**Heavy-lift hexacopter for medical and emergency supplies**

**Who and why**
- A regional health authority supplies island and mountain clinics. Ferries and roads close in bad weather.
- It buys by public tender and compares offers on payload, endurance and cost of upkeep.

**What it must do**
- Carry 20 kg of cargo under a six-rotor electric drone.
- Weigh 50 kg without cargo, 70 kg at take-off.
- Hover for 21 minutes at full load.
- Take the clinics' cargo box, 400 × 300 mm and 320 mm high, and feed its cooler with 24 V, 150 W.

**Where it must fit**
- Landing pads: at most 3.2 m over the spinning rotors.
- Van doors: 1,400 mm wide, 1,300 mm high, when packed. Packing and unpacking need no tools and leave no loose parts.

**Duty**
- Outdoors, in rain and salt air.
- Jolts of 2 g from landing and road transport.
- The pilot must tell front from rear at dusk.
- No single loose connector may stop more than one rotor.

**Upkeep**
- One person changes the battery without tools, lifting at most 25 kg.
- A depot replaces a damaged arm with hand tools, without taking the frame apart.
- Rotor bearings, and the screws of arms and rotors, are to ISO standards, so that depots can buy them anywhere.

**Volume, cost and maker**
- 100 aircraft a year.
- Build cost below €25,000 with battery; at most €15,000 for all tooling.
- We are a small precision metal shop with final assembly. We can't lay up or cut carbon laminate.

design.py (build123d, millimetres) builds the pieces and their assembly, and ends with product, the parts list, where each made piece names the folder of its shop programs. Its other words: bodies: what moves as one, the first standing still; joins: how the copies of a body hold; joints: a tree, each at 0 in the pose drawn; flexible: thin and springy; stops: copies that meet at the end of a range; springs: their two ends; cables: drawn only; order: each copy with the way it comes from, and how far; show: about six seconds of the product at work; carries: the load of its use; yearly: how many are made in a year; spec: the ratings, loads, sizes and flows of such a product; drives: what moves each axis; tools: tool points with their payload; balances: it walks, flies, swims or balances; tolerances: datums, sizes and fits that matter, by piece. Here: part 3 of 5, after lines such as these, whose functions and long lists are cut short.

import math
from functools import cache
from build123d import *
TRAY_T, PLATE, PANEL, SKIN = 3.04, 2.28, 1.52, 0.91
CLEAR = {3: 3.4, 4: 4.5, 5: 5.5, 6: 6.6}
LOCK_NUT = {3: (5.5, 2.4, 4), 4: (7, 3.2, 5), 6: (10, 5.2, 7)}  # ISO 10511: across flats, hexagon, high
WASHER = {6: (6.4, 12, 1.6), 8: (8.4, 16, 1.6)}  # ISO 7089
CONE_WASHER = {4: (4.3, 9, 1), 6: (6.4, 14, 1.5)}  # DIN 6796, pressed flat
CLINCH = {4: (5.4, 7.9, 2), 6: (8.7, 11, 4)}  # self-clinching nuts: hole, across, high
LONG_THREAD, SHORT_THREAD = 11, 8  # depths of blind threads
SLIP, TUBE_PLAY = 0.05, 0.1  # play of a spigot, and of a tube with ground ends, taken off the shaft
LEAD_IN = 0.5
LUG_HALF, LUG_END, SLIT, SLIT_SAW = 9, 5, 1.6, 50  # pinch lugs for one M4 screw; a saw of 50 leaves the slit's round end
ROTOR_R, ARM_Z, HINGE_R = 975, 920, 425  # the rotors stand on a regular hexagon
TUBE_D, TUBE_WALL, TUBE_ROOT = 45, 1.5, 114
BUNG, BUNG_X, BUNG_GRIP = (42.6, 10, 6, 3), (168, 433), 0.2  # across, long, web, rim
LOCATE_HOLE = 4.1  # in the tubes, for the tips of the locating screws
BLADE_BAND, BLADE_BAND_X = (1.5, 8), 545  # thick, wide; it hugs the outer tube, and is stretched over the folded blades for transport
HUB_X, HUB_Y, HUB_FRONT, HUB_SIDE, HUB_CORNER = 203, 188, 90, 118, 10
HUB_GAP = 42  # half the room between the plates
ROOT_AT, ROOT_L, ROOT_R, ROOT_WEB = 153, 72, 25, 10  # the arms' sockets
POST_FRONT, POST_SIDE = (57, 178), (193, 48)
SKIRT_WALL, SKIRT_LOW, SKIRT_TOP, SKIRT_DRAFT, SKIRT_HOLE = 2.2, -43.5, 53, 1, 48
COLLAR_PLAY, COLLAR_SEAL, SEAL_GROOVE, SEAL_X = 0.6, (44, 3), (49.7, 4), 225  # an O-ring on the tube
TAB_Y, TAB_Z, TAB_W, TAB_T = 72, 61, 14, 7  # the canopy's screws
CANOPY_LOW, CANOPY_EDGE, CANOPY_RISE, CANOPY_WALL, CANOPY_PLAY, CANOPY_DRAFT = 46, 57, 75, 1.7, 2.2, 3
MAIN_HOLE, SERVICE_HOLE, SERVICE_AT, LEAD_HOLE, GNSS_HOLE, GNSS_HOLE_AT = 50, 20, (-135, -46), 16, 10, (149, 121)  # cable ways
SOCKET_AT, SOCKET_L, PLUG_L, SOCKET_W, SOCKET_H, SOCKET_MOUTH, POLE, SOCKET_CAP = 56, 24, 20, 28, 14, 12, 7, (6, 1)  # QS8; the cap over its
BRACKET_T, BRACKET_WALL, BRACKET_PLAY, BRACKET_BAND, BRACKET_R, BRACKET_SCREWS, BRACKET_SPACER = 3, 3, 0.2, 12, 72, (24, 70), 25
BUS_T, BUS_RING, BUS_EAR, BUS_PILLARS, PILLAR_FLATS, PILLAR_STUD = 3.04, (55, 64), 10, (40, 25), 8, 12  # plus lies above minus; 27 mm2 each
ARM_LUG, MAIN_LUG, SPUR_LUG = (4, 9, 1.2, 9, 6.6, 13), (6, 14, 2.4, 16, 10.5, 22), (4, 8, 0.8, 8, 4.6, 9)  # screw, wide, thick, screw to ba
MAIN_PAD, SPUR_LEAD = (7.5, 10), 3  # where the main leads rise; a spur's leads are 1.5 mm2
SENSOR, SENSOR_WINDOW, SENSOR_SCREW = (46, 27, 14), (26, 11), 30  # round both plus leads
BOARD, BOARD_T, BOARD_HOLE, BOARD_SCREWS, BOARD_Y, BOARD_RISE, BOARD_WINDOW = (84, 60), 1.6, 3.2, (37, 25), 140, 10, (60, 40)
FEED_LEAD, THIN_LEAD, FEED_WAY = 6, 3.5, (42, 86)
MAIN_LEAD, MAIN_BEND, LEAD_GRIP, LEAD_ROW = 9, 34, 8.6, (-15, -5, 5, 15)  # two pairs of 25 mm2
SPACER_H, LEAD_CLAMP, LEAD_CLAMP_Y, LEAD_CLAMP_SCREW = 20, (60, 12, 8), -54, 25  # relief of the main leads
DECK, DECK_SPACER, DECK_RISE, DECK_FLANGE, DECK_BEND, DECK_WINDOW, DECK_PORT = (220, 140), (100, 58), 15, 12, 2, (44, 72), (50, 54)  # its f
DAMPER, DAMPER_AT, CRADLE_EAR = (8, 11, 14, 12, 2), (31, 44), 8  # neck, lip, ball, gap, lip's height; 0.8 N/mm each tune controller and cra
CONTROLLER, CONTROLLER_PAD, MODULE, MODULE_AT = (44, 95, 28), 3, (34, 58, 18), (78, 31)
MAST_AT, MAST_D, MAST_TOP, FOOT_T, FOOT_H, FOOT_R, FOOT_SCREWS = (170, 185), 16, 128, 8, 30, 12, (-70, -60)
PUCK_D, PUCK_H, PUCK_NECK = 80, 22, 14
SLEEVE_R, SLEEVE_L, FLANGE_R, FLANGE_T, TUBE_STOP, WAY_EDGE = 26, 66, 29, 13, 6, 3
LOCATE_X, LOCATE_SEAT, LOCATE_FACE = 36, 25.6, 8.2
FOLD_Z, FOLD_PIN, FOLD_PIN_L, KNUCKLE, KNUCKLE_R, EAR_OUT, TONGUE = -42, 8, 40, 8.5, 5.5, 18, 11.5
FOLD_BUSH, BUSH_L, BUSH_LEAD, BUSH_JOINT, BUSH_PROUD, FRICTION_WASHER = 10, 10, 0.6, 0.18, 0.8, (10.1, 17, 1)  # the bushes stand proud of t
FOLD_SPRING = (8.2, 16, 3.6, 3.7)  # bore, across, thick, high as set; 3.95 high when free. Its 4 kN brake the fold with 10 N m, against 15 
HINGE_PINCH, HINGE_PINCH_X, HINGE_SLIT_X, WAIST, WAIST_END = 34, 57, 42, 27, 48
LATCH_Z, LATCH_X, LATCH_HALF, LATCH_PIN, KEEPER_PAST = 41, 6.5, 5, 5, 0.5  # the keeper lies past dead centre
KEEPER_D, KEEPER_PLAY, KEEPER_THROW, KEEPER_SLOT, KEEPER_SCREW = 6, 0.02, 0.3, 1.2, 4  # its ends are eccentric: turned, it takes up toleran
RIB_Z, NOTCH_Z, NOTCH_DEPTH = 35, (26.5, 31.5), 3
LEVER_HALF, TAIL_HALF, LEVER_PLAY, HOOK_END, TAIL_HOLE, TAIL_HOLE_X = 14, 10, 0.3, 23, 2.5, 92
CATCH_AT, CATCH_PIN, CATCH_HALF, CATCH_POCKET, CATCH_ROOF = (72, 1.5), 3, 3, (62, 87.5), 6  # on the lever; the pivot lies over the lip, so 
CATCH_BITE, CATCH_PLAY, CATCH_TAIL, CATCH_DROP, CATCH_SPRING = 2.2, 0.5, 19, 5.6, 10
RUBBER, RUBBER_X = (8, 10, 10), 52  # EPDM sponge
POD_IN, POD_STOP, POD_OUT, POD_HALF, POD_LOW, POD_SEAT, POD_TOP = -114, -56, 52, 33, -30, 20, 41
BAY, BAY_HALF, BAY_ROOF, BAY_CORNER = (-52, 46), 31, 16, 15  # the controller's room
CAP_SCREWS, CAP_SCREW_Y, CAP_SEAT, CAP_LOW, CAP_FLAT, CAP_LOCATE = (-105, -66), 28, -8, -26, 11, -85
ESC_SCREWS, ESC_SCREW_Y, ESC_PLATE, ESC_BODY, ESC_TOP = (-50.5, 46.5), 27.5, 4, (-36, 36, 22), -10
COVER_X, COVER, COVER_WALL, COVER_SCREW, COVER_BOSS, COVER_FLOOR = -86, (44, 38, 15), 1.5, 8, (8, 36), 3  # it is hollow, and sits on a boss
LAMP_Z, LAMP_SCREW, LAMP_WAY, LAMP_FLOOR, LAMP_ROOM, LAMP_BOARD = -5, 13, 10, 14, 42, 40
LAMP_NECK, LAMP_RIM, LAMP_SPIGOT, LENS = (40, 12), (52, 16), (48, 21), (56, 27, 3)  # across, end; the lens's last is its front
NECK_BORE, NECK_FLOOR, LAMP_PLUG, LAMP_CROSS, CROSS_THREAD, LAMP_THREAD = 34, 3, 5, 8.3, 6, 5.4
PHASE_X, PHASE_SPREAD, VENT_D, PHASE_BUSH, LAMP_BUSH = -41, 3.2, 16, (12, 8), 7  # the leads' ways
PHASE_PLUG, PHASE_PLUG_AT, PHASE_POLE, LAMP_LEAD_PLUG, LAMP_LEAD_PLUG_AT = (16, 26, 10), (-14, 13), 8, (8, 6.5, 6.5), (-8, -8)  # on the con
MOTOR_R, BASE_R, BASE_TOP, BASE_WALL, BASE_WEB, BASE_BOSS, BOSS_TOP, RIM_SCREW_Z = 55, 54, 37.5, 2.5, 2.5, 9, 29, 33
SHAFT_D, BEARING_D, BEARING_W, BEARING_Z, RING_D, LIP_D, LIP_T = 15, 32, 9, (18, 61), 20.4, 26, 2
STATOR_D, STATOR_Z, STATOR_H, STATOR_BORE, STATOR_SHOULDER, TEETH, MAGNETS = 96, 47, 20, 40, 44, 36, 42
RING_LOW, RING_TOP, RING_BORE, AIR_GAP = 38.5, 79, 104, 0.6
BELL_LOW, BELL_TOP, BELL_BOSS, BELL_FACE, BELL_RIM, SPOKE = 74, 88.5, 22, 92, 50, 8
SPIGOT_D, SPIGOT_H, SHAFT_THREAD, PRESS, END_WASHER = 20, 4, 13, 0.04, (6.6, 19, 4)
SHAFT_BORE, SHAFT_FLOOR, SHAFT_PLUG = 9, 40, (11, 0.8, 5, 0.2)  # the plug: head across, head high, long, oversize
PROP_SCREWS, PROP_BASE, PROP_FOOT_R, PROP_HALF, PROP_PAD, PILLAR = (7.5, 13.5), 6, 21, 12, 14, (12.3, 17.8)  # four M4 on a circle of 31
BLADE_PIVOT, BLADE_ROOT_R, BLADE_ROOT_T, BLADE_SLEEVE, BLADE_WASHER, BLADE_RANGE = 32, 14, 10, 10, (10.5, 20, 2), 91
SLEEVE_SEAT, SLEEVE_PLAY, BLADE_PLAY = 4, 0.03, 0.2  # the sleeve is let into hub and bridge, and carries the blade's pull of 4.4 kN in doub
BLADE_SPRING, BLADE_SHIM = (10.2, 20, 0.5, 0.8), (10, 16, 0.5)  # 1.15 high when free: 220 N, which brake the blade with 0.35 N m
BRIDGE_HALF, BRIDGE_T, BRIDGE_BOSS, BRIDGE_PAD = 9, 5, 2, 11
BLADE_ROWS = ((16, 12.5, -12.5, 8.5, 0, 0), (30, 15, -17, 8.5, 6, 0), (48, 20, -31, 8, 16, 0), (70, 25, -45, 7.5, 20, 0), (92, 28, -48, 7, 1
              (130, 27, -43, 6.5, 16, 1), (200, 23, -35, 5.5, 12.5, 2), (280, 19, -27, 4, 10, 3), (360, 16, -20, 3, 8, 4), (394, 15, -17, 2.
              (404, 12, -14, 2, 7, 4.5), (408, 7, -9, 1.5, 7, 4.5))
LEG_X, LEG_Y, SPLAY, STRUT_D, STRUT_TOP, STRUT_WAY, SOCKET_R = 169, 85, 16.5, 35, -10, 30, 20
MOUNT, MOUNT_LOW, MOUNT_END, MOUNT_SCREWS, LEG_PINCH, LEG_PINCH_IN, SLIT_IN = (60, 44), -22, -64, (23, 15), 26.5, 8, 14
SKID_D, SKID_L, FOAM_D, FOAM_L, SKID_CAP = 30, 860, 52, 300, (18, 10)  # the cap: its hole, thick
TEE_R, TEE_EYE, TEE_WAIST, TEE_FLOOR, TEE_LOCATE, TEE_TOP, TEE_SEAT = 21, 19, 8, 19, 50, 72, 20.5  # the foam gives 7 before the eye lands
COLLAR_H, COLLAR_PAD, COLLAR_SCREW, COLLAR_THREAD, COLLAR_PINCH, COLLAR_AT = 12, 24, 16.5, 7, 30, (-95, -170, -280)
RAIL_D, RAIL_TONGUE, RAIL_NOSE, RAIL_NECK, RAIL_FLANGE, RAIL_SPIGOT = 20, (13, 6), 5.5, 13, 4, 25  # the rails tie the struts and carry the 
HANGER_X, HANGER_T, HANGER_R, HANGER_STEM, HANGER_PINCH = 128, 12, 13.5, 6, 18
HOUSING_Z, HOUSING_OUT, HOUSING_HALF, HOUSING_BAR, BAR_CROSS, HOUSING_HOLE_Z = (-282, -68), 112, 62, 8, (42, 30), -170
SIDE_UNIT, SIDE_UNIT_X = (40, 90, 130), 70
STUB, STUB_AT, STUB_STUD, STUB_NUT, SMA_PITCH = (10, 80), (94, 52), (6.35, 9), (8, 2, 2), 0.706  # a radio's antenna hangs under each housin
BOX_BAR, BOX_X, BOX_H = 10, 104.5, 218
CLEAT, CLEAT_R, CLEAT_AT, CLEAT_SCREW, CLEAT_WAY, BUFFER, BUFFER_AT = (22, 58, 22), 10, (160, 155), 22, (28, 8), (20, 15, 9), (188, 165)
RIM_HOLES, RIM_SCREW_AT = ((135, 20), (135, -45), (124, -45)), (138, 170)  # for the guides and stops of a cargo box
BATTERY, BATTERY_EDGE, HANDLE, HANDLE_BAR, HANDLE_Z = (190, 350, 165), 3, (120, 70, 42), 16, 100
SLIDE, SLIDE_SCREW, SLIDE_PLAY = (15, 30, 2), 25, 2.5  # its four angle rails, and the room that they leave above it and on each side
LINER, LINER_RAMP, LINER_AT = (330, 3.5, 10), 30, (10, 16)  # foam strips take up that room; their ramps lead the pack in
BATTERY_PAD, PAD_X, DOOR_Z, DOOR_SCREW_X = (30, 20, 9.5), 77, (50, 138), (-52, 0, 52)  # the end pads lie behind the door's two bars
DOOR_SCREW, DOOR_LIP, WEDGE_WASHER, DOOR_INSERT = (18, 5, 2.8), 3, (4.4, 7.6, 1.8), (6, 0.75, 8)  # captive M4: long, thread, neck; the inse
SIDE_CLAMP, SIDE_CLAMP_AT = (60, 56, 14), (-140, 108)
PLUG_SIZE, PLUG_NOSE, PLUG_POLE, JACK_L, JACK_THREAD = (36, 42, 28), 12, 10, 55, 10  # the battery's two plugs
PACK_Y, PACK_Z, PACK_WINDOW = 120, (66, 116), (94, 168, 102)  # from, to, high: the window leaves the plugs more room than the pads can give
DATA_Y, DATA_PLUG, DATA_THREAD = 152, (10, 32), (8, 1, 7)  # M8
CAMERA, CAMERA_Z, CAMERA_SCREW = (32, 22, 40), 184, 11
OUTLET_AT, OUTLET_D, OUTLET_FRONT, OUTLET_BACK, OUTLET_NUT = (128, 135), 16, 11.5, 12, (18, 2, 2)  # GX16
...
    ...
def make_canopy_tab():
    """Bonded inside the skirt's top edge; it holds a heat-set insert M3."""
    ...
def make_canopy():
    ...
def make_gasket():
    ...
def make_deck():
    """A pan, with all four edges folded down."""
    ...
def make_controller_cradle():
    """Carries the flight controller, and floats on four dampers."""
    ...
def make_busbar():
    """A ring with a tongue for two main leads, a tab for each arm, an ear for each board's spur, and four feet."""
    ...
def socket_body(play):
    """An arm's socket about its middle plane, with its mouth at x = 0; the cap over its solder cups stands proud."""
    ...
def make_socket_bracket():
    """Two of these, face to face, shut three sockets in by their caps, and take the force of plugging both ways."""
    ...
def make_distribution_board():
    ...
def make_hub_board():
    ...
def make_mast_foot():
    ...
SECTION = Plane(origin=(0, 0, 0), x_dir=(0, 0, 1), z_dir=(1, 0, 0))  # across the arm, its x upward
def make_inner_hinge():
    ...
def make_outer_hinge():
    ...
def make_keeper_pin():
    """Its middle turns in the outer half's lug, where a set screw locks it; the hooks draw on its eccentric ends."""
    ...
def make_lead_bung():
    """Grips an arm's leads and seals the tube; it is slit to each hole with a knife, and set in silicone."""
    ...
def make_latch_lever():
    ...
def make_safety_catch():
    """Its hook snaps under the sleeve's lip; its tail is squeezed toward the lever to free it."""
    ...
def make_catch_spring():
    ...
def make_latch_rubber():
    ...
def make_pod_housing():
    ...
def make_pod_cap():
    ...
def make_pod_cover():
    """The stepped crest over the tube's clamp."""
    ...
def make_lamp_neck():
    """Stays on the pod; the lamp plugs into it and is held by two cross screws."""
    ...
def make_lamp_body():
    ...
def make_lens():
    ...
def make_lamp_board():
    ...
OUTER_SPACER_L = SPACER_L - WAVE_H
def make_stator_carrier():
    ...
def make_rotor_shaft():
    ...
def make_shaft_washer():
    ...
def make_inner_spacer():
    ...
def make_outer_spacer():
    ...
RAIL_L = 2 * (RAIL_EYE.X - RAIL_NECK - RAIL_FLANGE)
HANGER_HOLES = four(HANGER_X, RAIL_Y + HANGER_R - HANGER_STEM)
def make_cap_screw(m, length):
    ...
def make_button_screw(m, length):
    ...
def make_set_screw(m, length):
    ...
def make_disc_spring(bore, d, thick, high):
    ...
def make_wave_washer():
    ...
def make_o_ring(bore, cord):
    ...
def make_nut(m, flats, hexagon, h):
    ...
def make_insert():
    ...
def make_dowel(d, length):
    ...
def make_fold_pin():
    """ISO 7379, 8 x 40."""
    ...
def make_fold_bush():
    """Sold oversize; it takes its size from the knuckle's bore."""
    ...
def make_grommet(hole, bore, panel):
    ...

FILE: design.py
@cache
def make_main_grommet():
    """A blind grommet, whose skin is punched for the main leads."""
    with BuildPart() as grommet:
        add(make_grommet(MAIN_HOLE, MAIN_HOLE - 8, PLATE))
        with BuildSketch(Plane.XY.offset(PLATE / 2)):
            Circle(MAIN_HOLE / 2 - 1)
            pierce(four(*MAIN_PAD), MAIN_LEAD)
        extrude(amount=PLATE / 2)
    return grommet.part


@cache
def make_bus_pillar(length):
    with BuildPart() as pillar:
        with BuildSketch():
            RegularPolygon(PILLAR_FLATS / 2, 6, major_radius=False)
        extrude(amount=length)
        holes([(0, 0, length)], -Z, 4, LONG_THREAD)
        Cylinder(2, PILLAR_STUD, rotation=(180, 0, 0), align=BASE)
    return pillar.part


@cache
def make_clinch_nut(m):
    hole, d, high = CLINCH[m]
    return turned((m / 2, -0.9), (hole / 2, -0.9), (hole / 2, 0), (d / 2, 0), (d / 2, high), (m / 2, high))


@cache
def make_lug(m, wide, thick, reach, d, length, straight=False):
    """A crimped lug in its shrink sleeve. Its palm lies on z = 0, and its barrel, toward +x, hangs down or runs straight on."""
    with BuildPart() as lug:
        with BuildSketch():
            Circle(wide / 2)
            add(both_sides((0, wide / 2), (reach - d / 2, wide / 2), (reach + straight, d / 2 - 0.5)))
            pierce([(0, 0)], CLEAR[m])
        extrude(amount=thick)
        with Locations(facing((reach, 0, d / 2), X) if straight else facing((reach, 0, thick), -Z)):
            Cylinder(d / 2, length, align=BASE)
            with Locations((0, 0, d / 2)):
                Cylinder(0.35 * d, length, align=BASE, mode=Mode.SUBTRACT)
    return lug.part


@cache
def make_arm_socket():
    with BuildPart() as socket:
        add(socket_body(0))
        with BuildSketch(Plane.YZ):
            with Locations((0, -SOCKET_H / 2)):
                add(keyed(SOCKET_W, SOCKET_H, 0.15))
        extrude(amount=-SOCKET_MOUTH, mode=Mode.SUBTRACT)
    return socket.part


@cache
def make_current_sensor():
    with BuildPart() as sensor:
        add(make_case(*SENSOR))
        with BuildSketch():
            SlotCenterToCenter(2 * SENSOR_SCREW, 9)
            pierce([(x, 0) for x, y in SENSOR_HOLES], CLEAR[3])
        extrude(amount=3)
        with BuildSketch():
            RectangleRounded(*SENSOR_WINDOW, 3)
        extrude(amount=SENSOR[2], mode=Mode.SUBTRACT)
    return sensor.part


@cache
def make_damper():
    """A hollow ball with a neck and a lip at each end; it stands on the deck at z = 0."""
    neck, lip, ball, gap, high = DAMPER
    end = ((neck / 4, -PANEL - high), (lip / 2, -PANEL - high, 0.8), (lip / 2, -PANEL), (neck / 2, -PANEL), (neck / 2, 0), (lip / 2, 0))
    return turned(*end, (ball / 2 + 0.5, gap / 2, ball / 2), *[(c[0], gap - c[1], *c[2:]) for c in end[::-1]])


@cache
def make_shaft_plug():
    head, high, length, over = SHAFT_PLUG
    r = (SHAFT_BORE + over) / 2
    return turned((0, 0), (r - 1, 0), (r - 1, -length), (r - LEAD_IN, -length), (r, 1 - length), (r, 0), (head / 2, 0), (head / 2, high), (0, high))


@cache
def make_door_screw():
    length, thread, neck = DOOR_SCREW
    return turned((0, -length), (2, -length), (2, thread - length), (neck / 2, thread - length + 0.5), (neck / 2, 0), (4, 0), (4, 5), (8, 5), (8, 10), (0, 10))


@cache
def make_data_plug():
    (d, length), (stud, _, reach) = DATA_PLUG, DATA_THREAD
    return turned((0, -reach), (stud / 2, -reach), (stud / 2, 0), (d / 2, 0), (d / 2, length - 10), (d / 2 - 2, length), (0, length))


@cache
def make_tube(d, length, *drilled):
    """Roll-wrapped carbon tube along z, ordered cut, ground at its ends and drilled: (z, angle) of each hole."""
    with BuildPart() as tube:
        add(make_ring(d - 2 * TUBE_WALL, d - TUBE_PLAY, length))
        for z, angle in drilled:
            holes([(0, 0, z)], Vector(*polar(1, angle)), LOCATE_HOLE, d)
    return tube.part


INNER_L, OUTER_L = HINGE_R - TUBE_STOP - TUBE_ROOT, ROTOR_R + POD_STOP - HINGE_R - TUBE_STOP
STRUT_L = SKID_DOWN - TEE_FLOOR + STRUT_TOP
MAST_L = MAST_TOP + HUB_GAP + PLATE + FOOT_T / 2


def make_inner_tube():
    z = HINGE_R - LOCATE_X - TUBE_ROOT
    return make_tube(TUBE_D, INNER_L, (ROOT_AT - TUBE_ROOT, 0), (z, 90), (z, -90))


def make_outer_tube():
    z = LOCATE_X - TUBE_STOP
    return make_tube(TUBE_D, OUTER_L, (z, 90), (z, -90), (OUTER_L + CAP_LOCATE - POD_STOP, 180))


def make_strut():
    return make_tube(STRUT_D, STRUT_L, (TEE_LOCATE - TEE_FLOOR, 90), (TEE_LOCATE - TEE_FLOOR, -90))


def make_skid_tube():
    return make_tube(SKID_D, SKID_L, (SKID_L / 2 - LEG_Y, 180), (SKID_L / 2 + LEG_Y, 180))


@cache
def make_stator():
    """36 wound teeth on a spoked hub."""
    r = STATOR_D / 2
    with BuildPart() as stator:
        with BuildSketch(Plane.XY.offset(STATOR_Z)):
            Circle(r - 14)
            Circle(r - 18, mode=Mode.SUBTRACT)
            Circle(STATOR_SHOULDER / 2 + 1)
            for angle in (0, 60, 120):
                Rectangle(2 * r - 32, 5, rotation=angle)
            Circle(STATOR_BORE / 2, mode=Mode.SUBTRACT)
            with PolarLocations(0, TEETH):
                add(both_sides((r - 15, 1.6), (r - 1.5, 1.6), (r - 1.5, 3.2), (r - 0.1, 3.2)))
        extrude(amount=STATOR_H)
        with BuildSketch(Plane.XY.offset(STATOR_Z - 4)):
            with PolarLocations(0, TEETH):
                add(both_sides((r - 13.5, 2.6), (r - 2, 3.6)))
        extrude(amount=STATOR_H + 8)
    return stator.part


@cache
def make_magnet_ring():
    inner = STATOR_D / 2 + AIR_GAP
    with BuildPart() as ring:
        with BuildSketch(Plane.XY.offset(RING_LOW)):
            Circle(MOTOR_R)
            Circle(RING_BORE / 2, mode=Mode.SUBTRACT)
        extrude(amount=RING_TOP - RING_LOW)
        with BuildSketch(Plane.XY.offset(STATOR_Z - 1)):
            with PolarLocations(inner, MAGNETS):
                Rectangle(RING_BORE / 2 - inner + 0.5, 6, align=(Align.MIN, Align.CENTER))
        extrude(amount=STATOR_H + 2)
    return ring.part


def blade_row(x):
    """The blade's sizes at x, on a smooth curve through its rows."""
    k = min(sum(row[0] <= x for row in BLADE_ROWS), len(BLADE_ROWS) - 1) - 1

    def rate(j, i):
        return (BLADE_ROWS[j + 1][i] - BLADE_ROWS[j][i]) / (BLADE_ROWS[j + 1][0] - BLADE_ROWS[j][0])

    def slope(j, i):
        p, q = rate(max(j - 1, 0), i), rate(min(j, len(BLADE_ROWS) - 2), i)
        return 2 * p * q / (p + q) if p * q > 0 else 0

    a, b = BLADE_ROWS[k], BLADE_ROWS[k + 1]
    h = b[0] - a[0]
    t = (x - a[0]) / h
    return [(1 + 2 * t) * (1 - t) ** 2 * a[i] + t * (1 - t) ** 2 * h * slope(k, i) + t * t * (3 - 2 * t) * b[i] + t * t * (t - 1) * h * slope(k + 1, i) for i in range(1, 6)]

def aerofoil(x, hand):
    """A cambered section, which fills out to the root's oval near the pivot."""
    lead, trail, thick, pitch, rise = blade_row(x)
    wing, points = min((x - BLADE_ROWS[0][0]) / 45, 1), []
    for k in range(17):
        u = (1 + math.cos(k * math.pi / 8)) / 2
        half = thick * (wing * 1.3 * math.sqrt(u) * (1 - u) + (1 - wing) * math.sqrt(u * (1 - u))) + 0.4 * u
        y, z = lead + (trail - lead) * u, math.copysign(half, 8 - k) + wing * 0.14 * (lead - trail) * u * (1 - u)
        c, s = polar(1, pitch)
        points.append((x, hand * (y * c - z * s), rise + y * s + z * c))
    return Wire([Edge.make_spline([Vector(p) for p in points], parameters=list(range(17))), Edge.make_line(points[-1], points[0])])


@cache
def make_blade(hand):
    """hand: 1 turns anticlockwise from above, -1 clockwise."""
    root, tip = BLADE_ROWS[0][0], BLADE_ROWS[-1][0]
    wing = Solid.make_loft([aerofoil(root + (tip - root) * (0.15 * t + 0.85 * math.sin(t * math.pi / 2) ** 2), hand) for t in [k / 26 for k in range(27)]])
    with BuildPart() as blade:
        with BuildSketch():
            add(both_sides((-BLADE_ROOT_R, BLADE_ROOT_R, BLADE_ROOT_R - 0.01), (root + 10, BLADE_ROOT_R, 8)))
            Circle((BLADE_SLEEVE + BLADE_PLAY) / 2, mode=Mode.SUBTRACT)
        extrude(amount=BLADE_ROOT_T / 2, both=True)
        add(wing)
    return blade.part


@cache
def make_speed_controller():
    """A potted board on a finned plate, which is the pod's floor."""
    with BuildPart() as esc:
        with BuildSketch(Plane.XY.offset(POD_LOW)):
            add(both_sides((POD_STOP + 1, POD_HALF - 1, 5), (POD_OUT - 1, POD_HALF - 1, 5)))
            pierce(ESC_HOLES, CLEAR[3])
        extrude(amount=-ESC_PLATE)
        with BuildSketch(Plane.XY.offset(POD_LOW)):
            add(both_sides((ESC_BODY[0], ESC_BODY[2], 3), (ESC_BODY[1], ESC_BODY[2], 3)))
        extrude(amount=ESC_TOP - POD_LOW)
        with BuildSketch(Plane.XY.offset(POD_LOW - ESC_PLATE)):
            with Locations((-2, 0)):
                with GridLocations(0, 7.5, 1, 9):
                    Rectangle(78, 2.5)
        extrude(amount=-6)
    return esc.part


@cache
def make_case(length, width, high, edge=2):
    """A closed case of electronics, standing on z = 0."""
    with BuildPart() as case:
        with BuildSketch():
            RectangleRounded(length, width, edge + 1)
        extrude(amount=high)
        chamfer(case.edges().group_by(Axis.Z)[-1], edge / 2)
    return case.part


@cache
def make_controller_pad():
    with BuildPart() as pad:
        with BuildSketch():
            RectangleRounded(CONTROLLER[0] - 4, CONTROLLER[1] - 4, 3)
        extrude(amount=CONTROLLER_PAD)
    return pad.part


@cache
def make_battery_pad():
    with BuildPart() as pad:
        with BuildSketch():
            RectangleRounded(*BATTERY_PAD[:2], 2)
        extrude(amount=BATTERY_PAD[2])
    return pad.part


@cache
def make_battery_liner():
    """A strip along x, with a ramp at each end; PTFE tape on its face lets the pack slide."""
    length, thick, wide = LINER
    with BuildPart() as liner:
        with BuildSketch():
            side = ((length / 2, 0), (length / 2, 1), (length / 2 - LINER_RAMP, thick))
            add(outline(*side, *[(-x, y) for x, y in side[::-1]]))
        extrude(amount=wide / 2, both=True)
    return liner.part


@cache
def make_battery():
    wide, long, high = BATTERY
    with BuildPart() as battery:
        Box(wide, long, high, align=BASE)
        chamfer(battery.edges(), BATTERY_EDGE)
        for s in (1, -1):  # a bar handle across a recess in each end
            with BuildSketch(Plane.XZ.offset(s * long / 2)):
                with Locations((0, HANDLE_Z)):
                    RectangleRounded(*HANDLE[:2], 10)
            extrude(amount=-s * HANDLE[2], mode=Mode.SUBTRACT)
            with Locations((0, s * (long / 2 - HANDLE_BAR / 2 - 1), HANDLE_Z)):
                Cylinder(HANDLE_BAR / 2, HANDLE[0], rotation=(0, 90, 0))
        for place in [Pos(0, 0, -BATTERY_Z) * p for p in PACK_PLUGS]:  # its sunk sockets, each with a thread between its poles
            with BuildSketch(Plane(place * Location(Plane.YZ))):
                add(keyed(*PLUG_SIZE[1:], 0.15))
            extrude(amount=-PLUG_NOSE, mode=Mode.SUBTRACT)
            holes([(place * Pos(-PLUG_NOSE, 0, PLUG_SIZE[2] / 2)).position], X, 4, JACK_THREAD)
        holes([(-wide / 2, DATA_Y, sum(PACK_Z) / 2 - BATTERY_Z)], X, DATA_THREAD[0], DATA_THREAD[2] + 2)
    return battery.part


def keyed(width, high, play):
    """The section of a connector's nose or mouth, keyed by a cut corner."""
    w = width / 2 - 1.5
    return outline((-w - play, 1.5 - play), (w + play, 1.5 - play), (w + play, high - 3.5 + play), (w - 2 + play, high - 1.5 + play), (-w - play, high - 1.5 + play))


@cache
def make_connector(length, width, high, mouth):
    """Half of a connector along x: a socket has its mouth at x = 0, a plug (mouth < 0) its nose."""
    with BuildPart() as half:
        Box(length, width, high, align=(Align.MAX if mouth > 0 else Align.MIN, Align.CENTER, Align.MIN))
        with BuildSketch(Plane.YZ):
            add(keyed(width, high, 0.15 * (mouth > 0)))
        extrude(amount=-abs(mouth), mode=Mode.SUBTRACT if mouth > 0 else Mode.ADD)
    return half.part


@cache
def make_pack_plug():
    """A jack screw between its poles draws it home and keeps it there."""
    with BuildPart() as plug:
        add(make_connector(*PLUG_SIZE, -PLUG_NOSE))
        holes([(-PLUG_NOSE, 0, PLUG_SIZE[2] / 2)], X, CLEAR[4], PLUG_NOSE + PLUG_SIZE[0])
    return plug.part


@cache
def make_camera():
    with BuildPart() as camera:
        add(make_case(CAMERA[0], CAMERA[2], CAMERA[1]))
        with Locations((0, -8, 0)):
            Cylinder(6, CAMERA[1] + 3, align=BASE)
            with Locations((0, 0, CAMERA[1] + 2)):
                Cylinder(4, 1, align=BASE, mode=Mode.SUBTRACT)
        holes([(x, 0, 0) for x in (CAMERA_SCREW, -CAMERA_SCREW)], Z, 3, 8)
    return camera.part


@cache
def make_antenna():
    r = PUCK_D / 2
    return turned((MAST_D / 2, -PUCK_NECK), (MAST_D / 2 + 2.5, -PUCK_NECK), (MAST_D / 2 + 3, -2), (r - 8, 2), (r, 6), (r, PUCK_H - 7, 3), (r - 9, PUCK_H - 2), (r - 10, PUCK_H),
                  (0, PUCK_H), (0, 0), (MAST_D / 2, 0))


@cache
def make_stub_antenna():
    """It hangs from z = 0 by its threaded stud."""
    (d, length), (stud, reach) = STUB, STUB_STUD
    return turned((0, -length), (d / 2 - 1, -length, 2), (d / 2, -20), (d / 2, 0), (stud / 2, 0), (stud / 2, reach), (0, reach))


@cache
def make_buffer():
    d, h, floor = BUFFER
    return turned((CLEAR[3] / 2, 0), (d / 2, 0), (d / 2 - 1, h, 2), (4, h), (4, floor), (CLEAR[3] / 2, floor))


@cache
def make_outlet():
    """Its flange lies on the tray, and its thread points down."""
    r = OUTLET_D / 2
    return turned((0, OUTLET_BACK), (5, OUTLET_BACK), (5, 7.5), (r, 7.5), (r, 2.5), (r + 1.5, 2.5), (r + 1.5, 0), (r, 0), (r, -OUTLET_FRONT), (r - 1.4, -OUTLET_FRONT), (r - 1.4, -2), (0, -2))


# ================================================================ where the copies stand
def on(frames, *places):
    return [f * p for f in frames for p in places]


def at_points(points, z, way=Z):
    return [facing((x, y, z), way) for x, y in points]


def on_bars(places, z=0):
    """Places on the plus bar's top face, and their likes on the minus bar's."""
    return [HUB * Pos(0, 0, top + z) * turn * p * turn for top, turn in zip(BUS_TOPS, (Location(), FLIP)) for p in places]


ALONG = Location(SECTION)  # z along the arm, x upward
UPRIGHT = Location(Plane.XZ)  # a flat piece stood up, its z toward -y
FLIP = Rot(180, 0, 0)
FRONT = TRAY * Pos(0, -BOX_Y - BOX_BAR / 2) * UPRIGHT
BACK = Rot(0, 0, 180) * FRONT
BOX_SIDES = [TRAY * Pos(x, 0) * Location(Plane.YZ) for x in (BOX_X + BOX_BAR / 2, -BOX_X - BOX_BAR / 2 - PANEL)]
SIDE_X = BOX_X + BOX_BAR / 2 + PANEL
SIDE_CLAMP_X = -SIDE_X - SIDE_CLAMP[2]  # where its halves meet, and the main leads run
SIDE_CLAMP_FACE = TRAY * Location(Plane((SIDE_CLAMP_X, *SIDE_CLAMP_AT), x_dir=Y, z_dir=X))
SLIDES = on(ENDS, Pos(BOX_BAR / 2 - BOX_X, 0, BOX_BAR), Pos(BOX_X - BOX_BAR / 2, 0, SLIDE_TOP) * Rot(0, 180, 0))
REARS = [(STUB_AT[0], s * STUB_AT[1]) for s in (1, -1)]  # where the antenna hangs, on the right and on the left
RAILS = [Pos(0, y, RAIL_EYE.Z) for y in (RAIL_Y, -RAIL_Y)]
HANGERS = [r * Pos(x, 0) * Location(Plane((0, 0, 0), x_dir=Y * s, z_dir=X * s)) for r, s in zip(RAILS, (1, -1)) for x in (HANGER_X, -HANGER_X)]
MAST = HUB * Pos(*MAST_AT, -PLATE_TOP - FOOT_T)
HOUSING_COLLARS = [c for k, c in enumerate(COLLARS) if k % 3 < 2]
ARM_SOCKETS = [HUB * r * Pos(SOCKET_AT + SOCKET_L, 0, SOCKET_Z) for r in RAYS]
BRACKETS = [HUB * Rot(0, 0, a) * Pos(0, 0, SOCKET_Z) for a in (0, 180)]
SENSOR_Z = BRACKET_SPACER - HUB_GAP
DATA_PLACE = facing((-BATTERY[0] / 2, DATA_Y, sum(PACK_Z) / 2), -X)  # on the tray
BEARINGS = on(PODS, *[Pos(0, 0, z) for z in BEARING_Z])
PHASE_SOCKETS = on(PODS, Pos(*PHASE_PLUG_AT, ESC_TOP))
LAMP_SOCKETS = on(PODS, Pos(*LAMP_LEAD_PLUG_AT, ESC_TOP))
LENSES = {"Green lens": (4, 5), "White lens": (0, 3), "Red lens": (1, 2)}

AT = {
    # hub
    "Lower plate": [HUB * Pos(0, 0, -PLATE_TOP)],
    "Upper plate": [HUB * Pos(0, 0, HUB_GAP)],
    "Hub post": on([HUB], *POSTS),
    "Post screw": on([HUB], *at_points(flat(POSTS), PLATE_TOP), *at_points(flat(POSTS[4:]), -PLATE_TOP, -Z)),
    "Root socket": on([HUB], *ROOTS),
    "Root pinch screw": on([HUB], *at_points(flat(ROOT_PINCHES), LUG_HALF)),
    "Root plate screw": on([HUB], *at_points(flat(ROOT_HOLES), -PLATE_TOP, -Z), *at_points(flat(ROOT_HOLES), PLATE_TOP)),
    "Root locating screw": on([HUB], *at_points(flat(ROOTS), PLATE_TOP)),
    "Hub skirt": [HUB],
    "Right arm collar": ARMS[2::3],
    "Left arm collar": ARMS[1::3],
    "Arm grommet": on(ARMS[::3], Pos(HUB_X + skirt_at(0) - SKIRT_WALL, 0) * Rot(0, 90, 0)),
    "Collar seal": on(ARMS[1::3] + ARMS[2::3], Pos(SEAL_X, 0) * ALONG),
    "Skirt screw": on([HUB], *SKIRT_SCREWS),
    "Canopy tab": on([HUB], *[Pos(0, y) * Rot(0, 0, 90 - math.copysign(90, x)) for x, y in four(TAB_X, TAB_Y)]),
    "Canopy insert": on([HUB], *TABS),
    "Canopy": [HUB],
    "Canopy gasket": [HUB * Pos(0, 0, CANOPY_LOW + 1)],
    "Canopy screw": on([HUB], *[t * Pos(0, 0, CANOPY_WALL) for t in TABS]),
    "Main grommet": [HUB * Pos(0, 0, -PLATE_TOP)],
    "Plate grommet": on([HUB], *at_points((FEED_WAY, SERVICE_AT, GNSS_HOLE_AT), -PLATE_TOP), *at_points((SERVICE_AT, GNSS_HOLE_AT), HUB_GAP)),
    # busbars, boards and avionics
    "Lead clamp spacer": on([HUB], *at_points(LEAD_CLAMP_HOLES, -PLATE_TOP, -Z)),
    "Lead spacer screw": on([HUB], *at_points(LEAD_CLAMP_HOLES, -HUB_GAP)),
    "Lead clamp": [Pos(0, LEAD_CLAMP_Y, UNDER - LEAD_DROP) * Rot(a, 0, 0) for a in (0, 180)],
    "Lead clamp screw": at_points(LEAD_CLAMP_HOLES, UNDER - LEAD_DROP - LEAD_CLAMP[2], -Z),
    "Sensor spacer": on([HUB], *at_points(SENSOR_HOLES, -HUB_GAP)),
    "Current sensor": [HUB * Pos(0, MAIN_PAD[1], SENSOR_Z)],
    "Sensor screw": on([HUB], *at_points(SENSOR_HOLES, -PLATE_TOP, -Z), *at_points(SENSOR_HOLES, SENSOR_Z + 3)),
    "Bracket spacer": on(BRACKETS, *at_points(BRACKET_HOLES, -HUB_GAP - SOCKET_Z)),
    "Bracket screw": on(BRACKETS, *at_points(BRACKET_HOLES, -PLATE_TOP - SOCKET_Z, -Z)),
    "Socket bracket": on(BRACKETS, FLIP) + BRACKETS,
    "Arm socket": ARM_SOCKETS,
    "Arm plug": on(ARM_SOCKETS, Pos(0, 0, -SOCKET_H / 2)),
    "Plus pillar": on_bars(BUS_FEET, -BUS_T - BUS_PILLARS[0])[:4],
    "Minus pillar": on_bars(BUS_FEET, -BUS_T - BUS_PILLARS[1])[4:],
    "Busbar": [HUB * Pos(0, 0, BUS_TOPS[0] - BUS_T), HUB * Pos(0, 0, BUS_TOPS[1]) * FLIP],
    "Busbar screw": on_bars(BUS_FEET),
    "Lug nut": on(on_bars(BUS_TABS + BUS_SPURS, -BUS_T), FLIP),
    "Main lug nut": on(on_bars(BUS_MAINS, -BUS_T), FLIP),
    "Arm lug": on_bars(BUS_TABS),
    "Spur lug": on_bars(BUS_SPURS),
    "Main lug": on_bars(BUS_MAINS),
    "Lug washer": on_bars(BUS_TABS, ARM_LUG[2]) + on_bars(BUS_SPURS, SPUR_LUG[2]),
    "Lug screw": on_bars(BUS_TABS, ARM_LUG[2] + CONE_WASHER[4][2]) + on_bars(BUS_SPURS, SPUR_LUG[2] + CONE_WASHER[4][2]),
    "Main lug washer": on_bars(BUS_MAINS, MAIN_LUG[2]),
    "Main lug screw": on_bars(BUS_MAINS, MAIN_LUG[2] + CONE_WASHER[6][2]),
    "Board spacer": on([HUB], *at_points(BOARD_HOLES, PLATE_TOP)),
    "Distribution board": [HUB * BOARDS[0] * Pos(0, 0, BOARD_TOP - BOARD_T)],
    "Hub board": [HUB * BOARDS[1] * Pos(0, 0, BOARD_TOP - BOARD_T)],
    "Board screw": on([HUB], *at_points(BOARD_HOLES, HUB_GAP, -Z), *at_points(BOARD_HOLES, BOARD_TOP)),
    "Deck spacer": on([HUB], *at_points(four(*DECK_SPACER), PLATE_TOP)),
    "Deck": [HUB * Pos(0, 0, DECK_TOP - PANEL)],
    "Deck screw": on([HUB], *at_points(four(*DECK_SPACER), HUB_GAP, -Z), *at_points(four(*DECK_SPACER), DECK_TOP)),
    "Deck grommet": on([HUB], *at_points(four(*DECK_PORT), DECK_TOP - PANEL)),
    "Controller damper": on([HUB], *at_points(four(*DAMPER_AT), DECK_TOP)),
    "Controller cradle": [HUB * Pos(0, 0, CRADLE_Z)],
    "Controller pad": [HUB * Pos(0, 0, CRADLE_Z + PANEL)],
    "Flight controller": [HUB * Pos(0, 0, CONTROLLER_Z)],
    "Power module": on([HUB], *[Pos(-MODULE_AT[0], s * MODULE_AT[1], DECK_TOP) for s in (1, -1)]),
    "Radio receiver": [HUB * Pos(MODULE_AT[0], 0, DECK_TOP)],
    "Mast foot": [MAST * Rot(0, 0, 90)],
    "Mast screw": on([HUB], *at_points(MAST_HOLES, -HUB_GAP)),
    "Mast": [MAST * Pos(0, 0, FOOT_T / 2)],
    "GNSS antenna": [HUB * Pos(*MAST_AT, MAST_TOP)],
    # arms
    "Inner tube": on(ARMS, Pos(TUBE_ROOT, 0) * ALONG),
    "Inner hinge half": HINGES,
    "Outer hinge half": HINGES,
    "Outer tube": on(HINGES, Pos(TUBE_STOP, 0) * ALONG),
    "Blade band": on(ARMS, Pos(BLADE_BAND_X, 0) * ALONG),
    "Lead bung": on(ARMS, *[Pos(x, 0) * ALONG for x in BUNG_X]),
    "Hinge locating screw": on(HINGES, *[facing((x, s * LOCATE_SEAT, 0), Y * s) for x in (-LOCATE_X, LOCATE_X) for s in (1, -1)]),
    "Hinge pinch screw": on(HINGES, facing((HINGE_PINCH_X, LUG_HALF, -HINGE_PINCH), Y)),
    "Fold bush": on(HINGES, *[Location(Plane((0, s * (TONGUE + BUSH_PROUD - BUSH_L), FOLD_Z), x_dir=X, z_dir=Y * s)) for s in (1, -1)]),  # its joint lies across the load
    "Friction washer": on(HINGES, *[facing((0, s * TONGUE, FOLD_Z), Y * s) for s in (1, -1)]),
    "Fold spring washer": on(HINGES, facing((0, EAR_OUT, FOLD_Z), Y)),
    "Fold spring": on(HINGES, facing((0, EAR_OUT + WASHER[8][2], FOLD_Z), Y)),
    "Fold pin": on(HINGES, facing((0, FOLD_HEAD - FOLD_PIN_L, FOLD_Z), Y)),
    "Fold nut washer": on(HINGES, facing((0, -EAR_OUT, FOLD_Z), -Y)),
    "Fold nut": on(HINGES, facing((0, -EAR_OUT - WASHER[6][2], FOLD_Z), -Y)),
    "Keeper pin": on(HINGES, Location(Plane((LATCH_X, 0, KEEPER_Z), x_dir=Z, z_dir=Y))),
    "Keeper screw": on(HINGES, Pos(LATCH_X, 0, KEEPER_TOP)),
    "Latch rubber": on(HINGES, Pos(RUBBER_X, 0, RIB_Z)),
    "Latch lever": LEVERS,
    "Lever pin": on(LEVERS, facing((0, -LEVER_HALF, 0), Y)),
    "Safety catch": CATCHES,
    "Catch pin": on(CATCHES, facing((0, -TAIL_HALF, 0), Y)),
    "Catch spring": on(CATCHES, Pos(CATCH_SPRING, 0, SPRING_LOW)),
    # pods
    "Pod housing": PODS,
    "Pod cap": PODS,
    "Pod cap screw": on(PODS, *at_points(CAP_HOLES, CAP_SEAT, -Z)),
    "Pod locating screw": on(PODS, facing((CAP_LOCATE, 0, CAP_LOW), -Z)),
    "Pod cover": PODS,
    "Pod cover screw": on(PODS, *[Pos(COVER_X, y, COVER_BOSS[1] + COVER_FLOOR) for y in (COVER_SCREW, -COVER_SCREW)]),
    "Speed controller": PODS,
    "Phase socket": PHASE_SOCKETS,
    "Phase plug": PHASE_SOCKETS,
    "Lamp socket": LAMP_SOCKETS,
    "Lamp plug": LAMP_SOCKETS,
    "Controller screw": on(PODS, *at_points(ESC_HOLES, POD_LOW - ESC_PLATE, -Z)),
    "Lamp neck": LAMPS,
    "Lamp neck screw": on(LAMPS, *[Pos(0, y, NECK_FLOOR) for y in (LAMP_SCREW, -LAMP_SCREW)]),
    "Lamp cross screw": on(LAMPS, *[facing((0, s * LAMP_NECK[0] / 2, LAMP_CROSS), Y * s) for s in (1, -1)]),
    "Lamp body": LAMPS,
    "Lamp lead bush": on(LAMPS, Pos(0, 0, BAY[1] - POD_OUT)),
    "Lamp board": on(LAMPS, Pos(0, 0, LAMP_FLOOR) * Rot(0, 0, 90)),
    "Lamp screw": on(LAMPS, *[Pos(x, 0, LAMP_FLOOR + BOARD_T) for x in (LAMP_SCREW, -LAMP_SCREW)]),
    **{name: [LAMPS[k] for k in arms] for name, arms in LENSES.items()},
    # rotor drives
    "Stator carrier": PODS,
    "Rim screw": on(PODS, facing((BASE_R, 0, RIM_SCREW_Z), X)),
    "Motor screw": on(PODS, *at_points(MOTOR_SCREWS, BAY_ROOF, -Z)),
    "Phase lead bush": on(PODS, Pos(PHASE_X, 0, POD_SEAT)),
    "Motor stator": PODS,
    "Bearing outer ring": BEARINGS,
    "Bearing inner ring": BEARINGS,
    "Bearing spring": on(PODS, Pos(0, 0, BEARING_Z[0] + BEARING_W)),
    "Outer spacer": on(PODS, Pos(0, 0, BEARING_Z[1] - OUTER_SPACER_L)),
    "Inner spacer": on(PODS, Pos(0, 0, BEARING_Z[0] + BEARING_W)),
    "Rotor shaft": ROTORS,
    "Shaft plug": on(ROTORS, Pos(0, 0, BELL_FACE + SPIGOT_H)),
    "Shaft washer": on(ROTORS, Pos(0, 0, BEARING_Z[0] - END_WASHER[2])),
    "Shaft screw": on(ROTORS, Pos(0, 0, BEARING_Z[0] - END_WASHER[2]) * FLIP),
    "Rotor bell": ROTORS,
    "Motor magnet ring": ROTORS,
    "Bell cover": on(ROTORS, Pos(0, 0, BELL_TOP)),
    "Bell cover screw": on(ROTORS, *at_points(BELL_SCREWS, BELL_TOP + PLATE)),
    "Propeller hub": on(ROTORS, Pos(0, 0, BELL_FACE)),
    "Propeller hub screw": on(ROTORS, *at_points(four(*PROP_SCREWS), BELL_FACE + PROP_BASE)),
    "Blade sleeve": on(PIVOTS, Pos(0, 0, PAD_Z - SLEEVE_SEAT - BLADE_Z)),
    "Blade spring": on(PIVOTS, Pos(0, 0, PAD_Z - BLADE_Z)),
    "Blade shim": on(PIVOTS, Pos(0, 0, PAD_Z + BLADE_SPRING[3] - BLADE_Z)),
    "Blade washer": on(PIVOTS, Pos(0, 0, -BLADE_ROOT_T / 2 - BLADE_WASHER[2]), Pos(0, 0, BLADE_ROOT_T / 2)),
    "Propeller blade CCW": [p for k, p in enumerate(PIVOTS) if k // 2 % 2 == 0],
    "Propeller blade CW": [p for k, p in enumerate(PIVOTS) if k // 2 % 2],
    "Blade bridge": on(ROTORS, Pos(0, 0, BRIDGE_Z)),
    "Blade screw": on(PIVOTS, Pos(0, 0, BRIDGE_Z + BRIDGE_T + BRIDGE_BOSS - BLADE_Z)),
    # landing gear
    "Leg socket": LEGS,
    "Leg socket screw": on([HUB], *at_points(MOUNT_HOLES, -HUB_GAP)),
    "Leg strut": on(LEGS, Pos(0, 0, STRUT_TOP - STRUT_L)),
    "Strut collar": COLLARS,
    "Leg pinch screw": on(LEGS, facing((-LEG_PINCH, LUG_HALF, MOUNT_END + LEG_PINCH_IN), Y)) + on(HOUSING_COLLARS, facing((-COLLAR_PINCH, LUG_HALF, 0), Y)),
    "Skid tee": on(LEGS, Pos(0, 0, -SKID_DOWN)),
    "Tee screw": on(LEGS, *[facing((0, s * TEE_SEAT, TEE_LOCATE - SKID_DOWN), Y * s) for s in (1, -1)]),
    "Skid screw": on(LEGS, facing((-TEE_EYE, 0, -SKID_DOWN), -X)),
    "Skid tube": on(SKIDS, Pos(0, -SKID_L / 2) * Rot(-90, 0, 0)),
    "Skid sleeve": on(SKIDS, *[facing((0, s * (SKID_L / 2 - FOAM_L), 0), Y * s) for s in (1, -1)]),
    "Skid cap": on(SKIDS, *[facing((0, s * SKID_L / 2, 0), Y * s) for s in (1, -1)]),
    # side housings
    "Housing back": on(SIDES, Location(Plane.YZ.offset(COLLAR_PAD))),
    "Housing wall": on(SIDES, Location(Plane.YZ.offset(HOUSING_OUT - SKIN))),
    "Housing lid": [side * Pos(0, 0, z + k * SKIN) * Rot(180 * k, 0, 0) for k, side in enumerate(SIDES) for z in (HOUSING_Z[0], HOUSING_Z[1] - SKIN)],
    "Housing cheek": on(SIDES, Pos(0, HOUSING_HALF) * UPRIGHT, Pos(0, -HOUSING_IN) * UPRIGHT),
    "Housing bar": on(SIDES, *[Pos(x, 0, z) for x, z in HOUSING_BARS]),
    "Housing block": on(SIDES, *[Pos(x, y, HOUSING_BAR_Z[1]) for x, y in BLOCK_HOLES]),
    "Housing screw": on(SIDES, *[facing((x, y, z), X * s) for x, s in ((COLLAR_PAD, -1), (HOUSING_OUT, 1)) for y, z in WALL_HOLES],
                        *at_points(LID_HOLES, HOUSING_Z[0], -Z), *at_points(LID_HOLES + BLOCK_HOLES, HOUSING_Z[1]),
                        *[facing((x, s * HOUSING_HALF, z), Y * s) for s in (1, -1) for x, z in CHEEK_HOLES]),

    "Collar screw": on(SIDES, *[facing((HOUSING_BACK, y, z), X) for y, z in COLLAR_HOLES]),
    "Housing grommet": on(SIDES, facing((COLLAR_PAD, 0, HOUSING_HOLE_Z), X)),
    "Payload converter": [SIDES[0] * Pos(SIDE_UNIT_X, 0, HOUSING_Z[0] + SKIN)],
    "Video link": [SIDES[1] * Pos(SIDE_UNIT_X, 0, HOUSING_Z[0] + SKIN)],
    "Radio antenna": [side * Pos(*at, HOUSING_Z[0]) for side, at in zip(SIDES, REARS)],
    "Antenna nut": [side * Pos(*at, HOUSING_Z[0] + SKIN) for side, at in zip(SIDES, REARS)],
    # battery box and tray
    "Box upright": on([TRAY], *[Pos(x, -BOX_Y, BOX_H / 2) for x in (BOX_X, -BOX_X)]),
    "Door post": on([TRAY], *[Pos(x, BOX_Y, BOX_H / 2) for x in (BOX_X, -BOX_X)]),
    "Door insert": on([BACK], *at_points(DOOR_HOLES, -DOOR_INSERT[2])),
    "Box bar": on(ENDS, Pos(0, -BOX_Y, BOX_H - BOX_BAR / 2)) + on(ENDS, Pos(0, -BOX_Y, BOX_BAR / 2) * FLIP),
    "Box top screw": on([TRAY], *at_points(four(BOX_X, BOX_Y), BOX_H)),
    "Box hanging screw": on([TRAY], *at_points(four(*POST_FRONT), BOX_H - BOX_BAR, -Z)),
    "Box side": BOX_SIDES,
    "Box front": [FRONT],
    "Panel screw": on([TRAY], *[facing((s * SIDE_X, y, z), X * s) for s in (1, -1) for y, z in SIDE_HOLES]) + on([FRONT], *at_points(FRONT_HOLES, PANEL)),
    "Battery door": [BACK],
    "Door bar": on([BACK], *[Pos(0, z, SKIN) for z in DOOR_Z]),
    "Door bar screw": on([BACK], *at_points(DOOR_BAR_HOLES, 0, -Z)),
    "Door washer": on([BACK], *at_points(DOOR_HOLES, SKIN + BOX_BAR)),
    "Door thumb screw": on([BACK], *at_points(DOOR_HOLES, SKIN + BOX_BAR + WEDGE_WASHER[2])),
    "Camera": [FRONT * Pos(0, CAMERA_Z, PANEL)],
    "Side clamp": [SIDE_CLAMP_FACE, SIDE_CLAMP_FACE * FLIP],
    "Side clamp screw": on([SIDE_CLAMP_FACE], *at_points([(x, 0) for x, y in LEAD_CLAMP_HOLES], -SIDE_CLAMP[2], -Z)),
    "Side clamp nut": on([SIDE_CLAMP_FACE], *at_points([(x, 0) for x, y in LEAD_CLAMP_HOLES], SIDE_CLAMP[2] + PANEL)),
    "Unit screw": on([FRONT], *at_points([(x, CAMERA_Z) for x in (CAMERA_SCREW, -CAMERA_SCREW)], 0, -Z)),
    "Tray": [TRAY],
    "Tray screw": on([TRAY], *at_points(four(BOX_X, BOX_Y), -TRAY_T, -Z)),
    "Strap cleat": on([TRAY], *[Pos(x, y) for x, y in four(*CLEAT_AT)]),
    "Tray fitting screw": on([TRAY], *at_points(CLEAT_HOLES, -TRAY_T, -Z), *at_points(HANGER_HOLES, 0)),
    "Tray buffer": on([TRAY], *at_points(four(*BUFFER_AT), 0)),
    "Buffer screw": on([TRAY], *at_points(four(*BUFFER_AT), BUFFER[2])),
    "Tray stop screw": on([TRAY], *at_points(four(*RIM_SCREW_AT), 0)),
    "Tray stop nut": on([TRAY], *at_points(four(*RIM_SCREW_AT), -TRAY_T, -Z)),
    "Payload outlet": [TRAY * Pos(*OUTLET_AT)],
    "Outlet nut": [TRAY * Pos(*OUTLET_AT, -TRAY_T) * FLIP],
    "Payload rail": on(RAILS, facing((-RAIL_L / 2, 0, 0), X)),
    "Rail end": on(RAILS, *[Pos(s * RAIL_EYE.X, 0) * Rot(0, -90 * s, 0) for s in (1, -1)]),
    "Rail clamp": HANGERS,
    "Rail pinch screw": on(HANGERS, facing((-HANGER_PINCH, -LUG_HALF, 0), -Y)),
    "Rail end screw": on(COLLARS[2::3], facing((-COLLAR_PINCH, LUG_HALF + RAIL_TONGUE[1], 0), Y)),
    "Battery rail": SLIDES,
    "Battery rail screw": on(SLIDES, *[facing((SLIDE[2], y, SLIDE_SCREW), X) for y in (BOX_Y, -BOX_Y)]),
    "Battery liner": on(SLIDES, Location(Plane((SLIDE[2], 0, LINER_AT[1]), x_dir=-Y, z_dir=Z))) + on(SLIDES[1::2], Location(Plane((LINER_AT[0], 0, SLIDE[2]), x_dir=Y, z_dir=X))),
    "Battery pad": on([FRONT, BACK], *[Pos(x, z) * FLIP for z in DOOR_Z for x in (PAD_X, -PAD_X)]),
    "Battery": [TRAY * Pos(0, 0, BATTERY_Z)],
    "Pack plug": on([TRAY], *PACK_PLUGS),
    "Pack data plug": [TRAY * DATA_PLACE],
    "Jack screw": on(on([TRAY], *PACK_PLUGS), facing((PLUG_SIZE[0], 0, PLUG_SIZE[2] / 2), X)),
}

if __name__ == "__main__":
    assembly = Compound(children=[
        # hub
        *[p * make_lower_plate() for p in AT["Lower plate"]],  # Lower plate
        *[p * make_upper_plate() for p in AT["Upper plate"]],  # Upper plate
        *[p * make_hub_post() for p in AT["Hub post"]],  # Hub post
        *[p * make_button_screw(4, 10) for p in AT["Post screw"]],  # Post screw
        *[p * make_root_socket() for p in AT["Root socket"]],  # Root socket
        *[p * make_cap_screw(4, 16) for p in AT["Root pinch screw"]],  # Root pinch screw
        *[p * make_button_screw(5, 10) for p in AT["Root plate screw"]],  # Root plate screw
        *[p * make_button_screw(4, 25) for p in AT["Root locating screw"]],  # Root locating screw
        *[p * make_skirt() for p in AT["Hub skirt"]],  # Hub skirt
        *[p * make_right_collar() for p in AT["Right arm collar"]],  # Right arm collar
        *[p * make_left_collar() for p in AT["Left arm collar"]],  # Left arm collar
        *[p * make_grommet(SKIRT_HOLE, TUBE_D, SKIRT_WALL) for p in AT["Arm grommet"]],  # Arm grommet
        *[p * make_o_ring(*COLLAR_SEAL) for p in AT["Collar seal"]],  # Collar seal
        *[p * make_button_screw(3, 10) for p in AT["Skirt screw"]],  # Skirt screw
        *[p * make_canopy_tab() for p in AT["Canopy tab"]],  # Canopy tab
        *[p * make_insert() for p in AT["Canopy insert"]],  # Canopy insert
        *[p * make_canopy() for p in AT["Canopy"]],  # Canopy
        *[p * make_gasket() for p in AT["Canopy gasket"]],  # Canopy gasket
        *[p * make_button_screw(3, 6) for p in AT["Canopy screw"]],  # Canopy screw
        *[p * make_main_grommet() for p in AT["Main grommet"]],  # Main grommet
        *[p * make_grommet(SERVICE_HOLE, 15, PLATE) for p in AT["Plate grommet"]],  # Plate grommet
        # busbars, boards and avionics
        *[p * make_ring(3, 6, SPACER_H) for p in AT["Lead clamp spacer"]],  # Lead clamp spacer
        *[p * make_button_screw(3, 8) for p in AT["Lead spacer screw"]],  # Lead spacer screw
        *[p * make_lead_clamp() for p in AT["Lead clamp"]],  # Lead clamp
        *[p * make_button_screw(3, 20) for p in AT["Lead clamp screw"]],  # Lead clamp screw
        *[p * make_ring(3, 6, BRACKET_SPACER) for p in AT["Sensor spacer"]],  # Sensor spacer
        *[p * make_current_sensor() for p in AT["Current sensor"]],  # Current sensor
        *[p * make_button_screw(3, 8) for p in AT["Sensor screw"]],  # Sensor screw
        *[p * make_ring(4, 8, BRACKET_SPACER) for p in AT["Bracket spacer"]],  # Bracket spacer
        *[p * make_button_screw(4, 10) for p in AT["Bracket screw"]],  # Bracket screw
        *[p * make_socket_bracket() for p in AT["Socket bracket"]],  # Socket bracket
        *[p * make_arm_socket() for p in AT["Arm socket"]],  # Arm socket
        *[p * make_connector(PLUG_L, SOCKET_W, SOCKET_H, -SOCKET_MOUTH) for p in AT["Arm plug"]],  # Arm plug
        *[p * make_bus_pillar(BUS_PILLARS[0]) for p in AT["Plus pillar"]],  # Plus pillar
        *[p * make_bus_pillar(BUS_PILLARS[1]) for p in AT["Minus pillar"]],  # Minus pillar
        *[p * make_busbar() for p in AT["Busbar"]],  # Busbar
        *[p * make_button_screw(4, 10) for p in AT["Busbar screw"]],  # Busbar screw
        *[p * make_clinch_nut(4) for p in AT["Lug nut"]],  # Lug nut
        *[p * make_clinch_nut(6) for p in AT["Main lug nut"]],  # Main lug nut
        *[p * make_lug(*ARM_LUG) for p in AT["Arm lug"]],  # Arm lug
        *[p * make_lug(*SPUR_LUG, straight=True) for p in AT["Spur lug"]],  # Spur lug
        *[p * make_lug(*MAIN_LUG) for p in AT["Main lug"]],  # Main lug
        *[p * make_ring(*CONE_WASHER[4]) for p in AT["Lug washer"]],  # Lug washer
        *[p * make_cap_screw(4, 8) for p in AT["Lug screw"]],  # Lug screw
        *[p * make_ring(*CONE_WASHER[6]) for p in AT["Main lug washer"]],  # Main lug washer
        *[p * make_cap_screw(6, 12) for p in AT["Main lug screw"]],  # Main lug screw
        *[p * make_ring(3, 6, BOARD_RISE) for p in AT["Board spacer"]],  # Board spacer
        *[p * make_distribution_board() for p in AT["Distribution board"]],  # Distribution board
        *[p * make_hub_board() for p in AT["Hub board"]],  # Hub board
        *[p * make_button_screw(3, 6) for p in AT["Board screw"]],  # Board screw
        *[p * make_ring(3, 6, DECK_RISE) for p in AT["Deck spacer"]],  # Deck spacer
        *[p * make_deck() for p in AT["Deck"]],  # Deck
        *[p * make_button_screw(3, 8) for p in AT["Deck screw"]],  # Deck screw
        *[p * make_grommet(LEAD_HOLE, 12, PANEL) for p in AT["Deck grommet"]],  # Deck grommet
        *[p * make_damper() for p in AT["Controller damper"]],  # Controller damper
        *[p * make_controller_cradle() for p in AT["Controller cradle"]],  # Controller cradle
        *[p * make_controller_pad() for p in AT["Controller pad"]],  # Controller pad
        *[p * make_case(*CONTROLLER) for p in AT["Flight controller"]],  # Flight controller
        *[p * make_case(*MODULE) for p in AT["Power module"]],  # Power module
        *[p * make_case(*MODULE) for p in AT["Radio receiver"]],  # Radio receiver
        *[p * make_mast_foot() for p in AT["Mast foot"]],  # Mast foot
        *[p * make_button_screw(3, 10) for p in AT["Mast screw"]],  # Mast screw
        *[p * make_tube(MAST_D, MAST_L) for p in AT["Mast"]],  # Mast
        *[p * make_antenna() for p in AT["GNSS antenna"]],  # GNSS antenna
        # arms
        *[p * make_inner_tube() for p in AT["Inner tube"]],  # Inner tube
        *[p * make_inner_hinge() for p in AT["Inner hinge half"]],  # Inner hinge half
        *[p * make_outer_hinge() for p in AT["Outer hinge half"]],  # Outer hinge half
        *[p * make_outer_tube() for p in AT["Outer tube"]],  # Outer tube
        *[p * make_ring(TUBE_D - TUBE_PLAY, TUBE_D - TUBE_PLAY + 2 * BLADE_BAND[0], BLADE_BAND[1]) for p in AT["Blade band"]],  # Blade band
        *[p * make_lead_bung() for p in AT["Lead bung"]],  # Lead bung
        *[p * make_button_screw(4, 6) for p in AT["Hinge locating screw"]],  # Hinge locating screw
        *[p * make_cap_screw(4, 16) for p in AT["Hinge pinch screw"]],  # Hinge pinch screw
        *[p * make_fold_bush() for p in AT["Fold bush"]],  # Fold bush
        *[p * make_ring(*FRICTION_WASHER) for p in AT["Friction washer"]],  # Friction washer
        *[p * make_ring(*WASHER[8]) for p in AT["Fold spring washer"]],  # Fold spring washer
        *[p * make_disc_spring(*FOLD_SPRING) for p in AT["Fold spring"]],  # Fold spring
        *[p * make_fold_pin() for p in AT["Fold pin"]],  # Fold pin
        *[p * make_ring(*WASHER[6]) for p in AT["Fold nut washer"]],  # Fold nut washer
        *[p * make_nut(6, *LOCK_NUT[6]) for p in AT["Fold nut"]],  # Fold nut
        *[p * make_keeper_pin() for p in AT["Keeper pin"]],  # Keeper pin
        *[p * make_set_screw(3, KEEPER_SCREW) for p in AT["Keeper screw"]],  # Keeper screw
        *[p * make_latch_rubber() for p in AT["Latch rubber"]],  # Latch rubber
        *[p * make_latch_lever() for p in AT["Latch lever"]],  # Latch lever
        *[p * make_dowel(LATCH_PIN, 2 * LEVER_HALF) for p in AT["Lever pin"]],  # Lever pin
        *[p * make_safety_catch() for p in AT["Safety catch"]],  # Safety catch
        *[p * make_dowel(CATCH_PIN, 2 * TAIL_HALF) for p in AT["Catch pin"]],  # Catch pin
        *[p * make_catch_spring() for p in AT["Catch spring"]],  # Catch spring
        # pods
        *[p * make_pod_housing() for p in AT["Pod housing"]],  # Pod housing
        *[p * make_pod_cap() for p in AT["Pod cap"]],  # Pod cap
        *[p * make_cap_screw(5, 16) for p in AT["Pod cap screw"]],  # Pod cap screw
        *[p * make_button_screw(4, 6) for p in AT["Pod locating screw"]],  # Pod locating screw
        *[p * make_pod_cover() for p in AT["Pod cover"]],  # Pod cover
        *[p * make_button_screw(3, 10) for p in AT["Pod cover screw"]],  # Pod cover screw
        *[p * make_speed_controller() for p in AT["Speed controller"]],  # Speed controller
        *[p * make_connector(*PHASE_PLUG, 10) for p in AT["Phase socket"]],  # Phase socket
        *[p * make_connector(*PHASE_PLUG, -10) for p in AT["Phase plug"]],  # Phase plug
        *[p * make_connector(*LAMP_LEAD_PLUG, 5) for p in AT["Lamp socket"]],  # Lamp socket
        *[p * make_connector(*LAMP_LEAD_PLUG, -5) for p in AT["Lamp plug"]],  # Lamp plug
        *[p * make_button_screw(3, 10) for p in AT["Controller screw"]],  # Controller screw
        *[p * make_lamp_neck() for p in AT["Lamp neck"]],  # Lamp neck
        *[p * make_button_screw(3, 8) for p in AT["Lamp neck screw"]],  # Lamp neck screw
        *[p * make_button_screw(3, 8) for p in AT["Lamp cross screw"]],  # Lamp cross screw
        *[p * make_lamp_body() for p in AT["Lamp body"]],  # Lamp body
        *[p * make_lamp_board() for p in AT["Lamp board"]],  # Lamp board
        *[p * make_button_screw(3, 6) for p in AT["Lamp screw"]],  # Lamp screw
        *[p * make_ring(LAMP_BUSH, LAMP_WAY - 2 * SLIP, POD_OUT - BAY[1] + LAMP_FLOOR) for p in AT["Lamp lead bush"]],  # Lamp lead bush
        *[p * make_lens() for p in AT["Green lens"]],  # Green lens
        *[p * make_lens() for p in AT["White lens"]],  # White lens
        *[p * make_lens() for p in AT["Red lens"]],  # Red lens
        # rotor drives
        *[p * make_stator_carrier() for p in AT["Stator carrier"]],  # Stator carrier
        *[p * make_button_screw(3, 4) for p in AT["Rim screw"]],  # Rim screw
        *[p * make_cap_screw(4, 12) for p in AT["Motor screw"]],  # Motor screw
        *[p * make_ring(PHASE_BUSH[0], VENT_D - 2 * SLIP, PHASE_BUSH[1]) for p in AT["Phase lead bush"]],  # Phase lead bush
        *[p * make_stator() for p in AT["Motor stator"]],  # Motor stator
        *[p * make_ring(RING_D, BEARING_D, BEARING_W) for p in AT["Bearing outer ring"]],  # Bearing outer ring
        *[p * make_ring(SHAFT_D, RING_D, BEARING_W) for p in AT["Bearing inner ring"]],  # Bearing inner ring
        *[p * make_wave_washer() for p in AT["Bearing spring"]],  # Bearing spring
        *[p * make_outer_spacer() for p in AT["Outer spacer"]],  # Outer spacer
        *[p * make_inner_spacer() for p in AT["Inner spacer"]],  # Inner spacer
        *[p * make_rotor_shaft() for p in AT["Rotor shaft"]],  # Rotor shaft
        *[p * make_shaft_plug() for p in AT["Shaft plug"]],  # Shaft plug
        *[p * make_shaft_washer() for p in AT["Shaft washer"]],  # Shaft washer
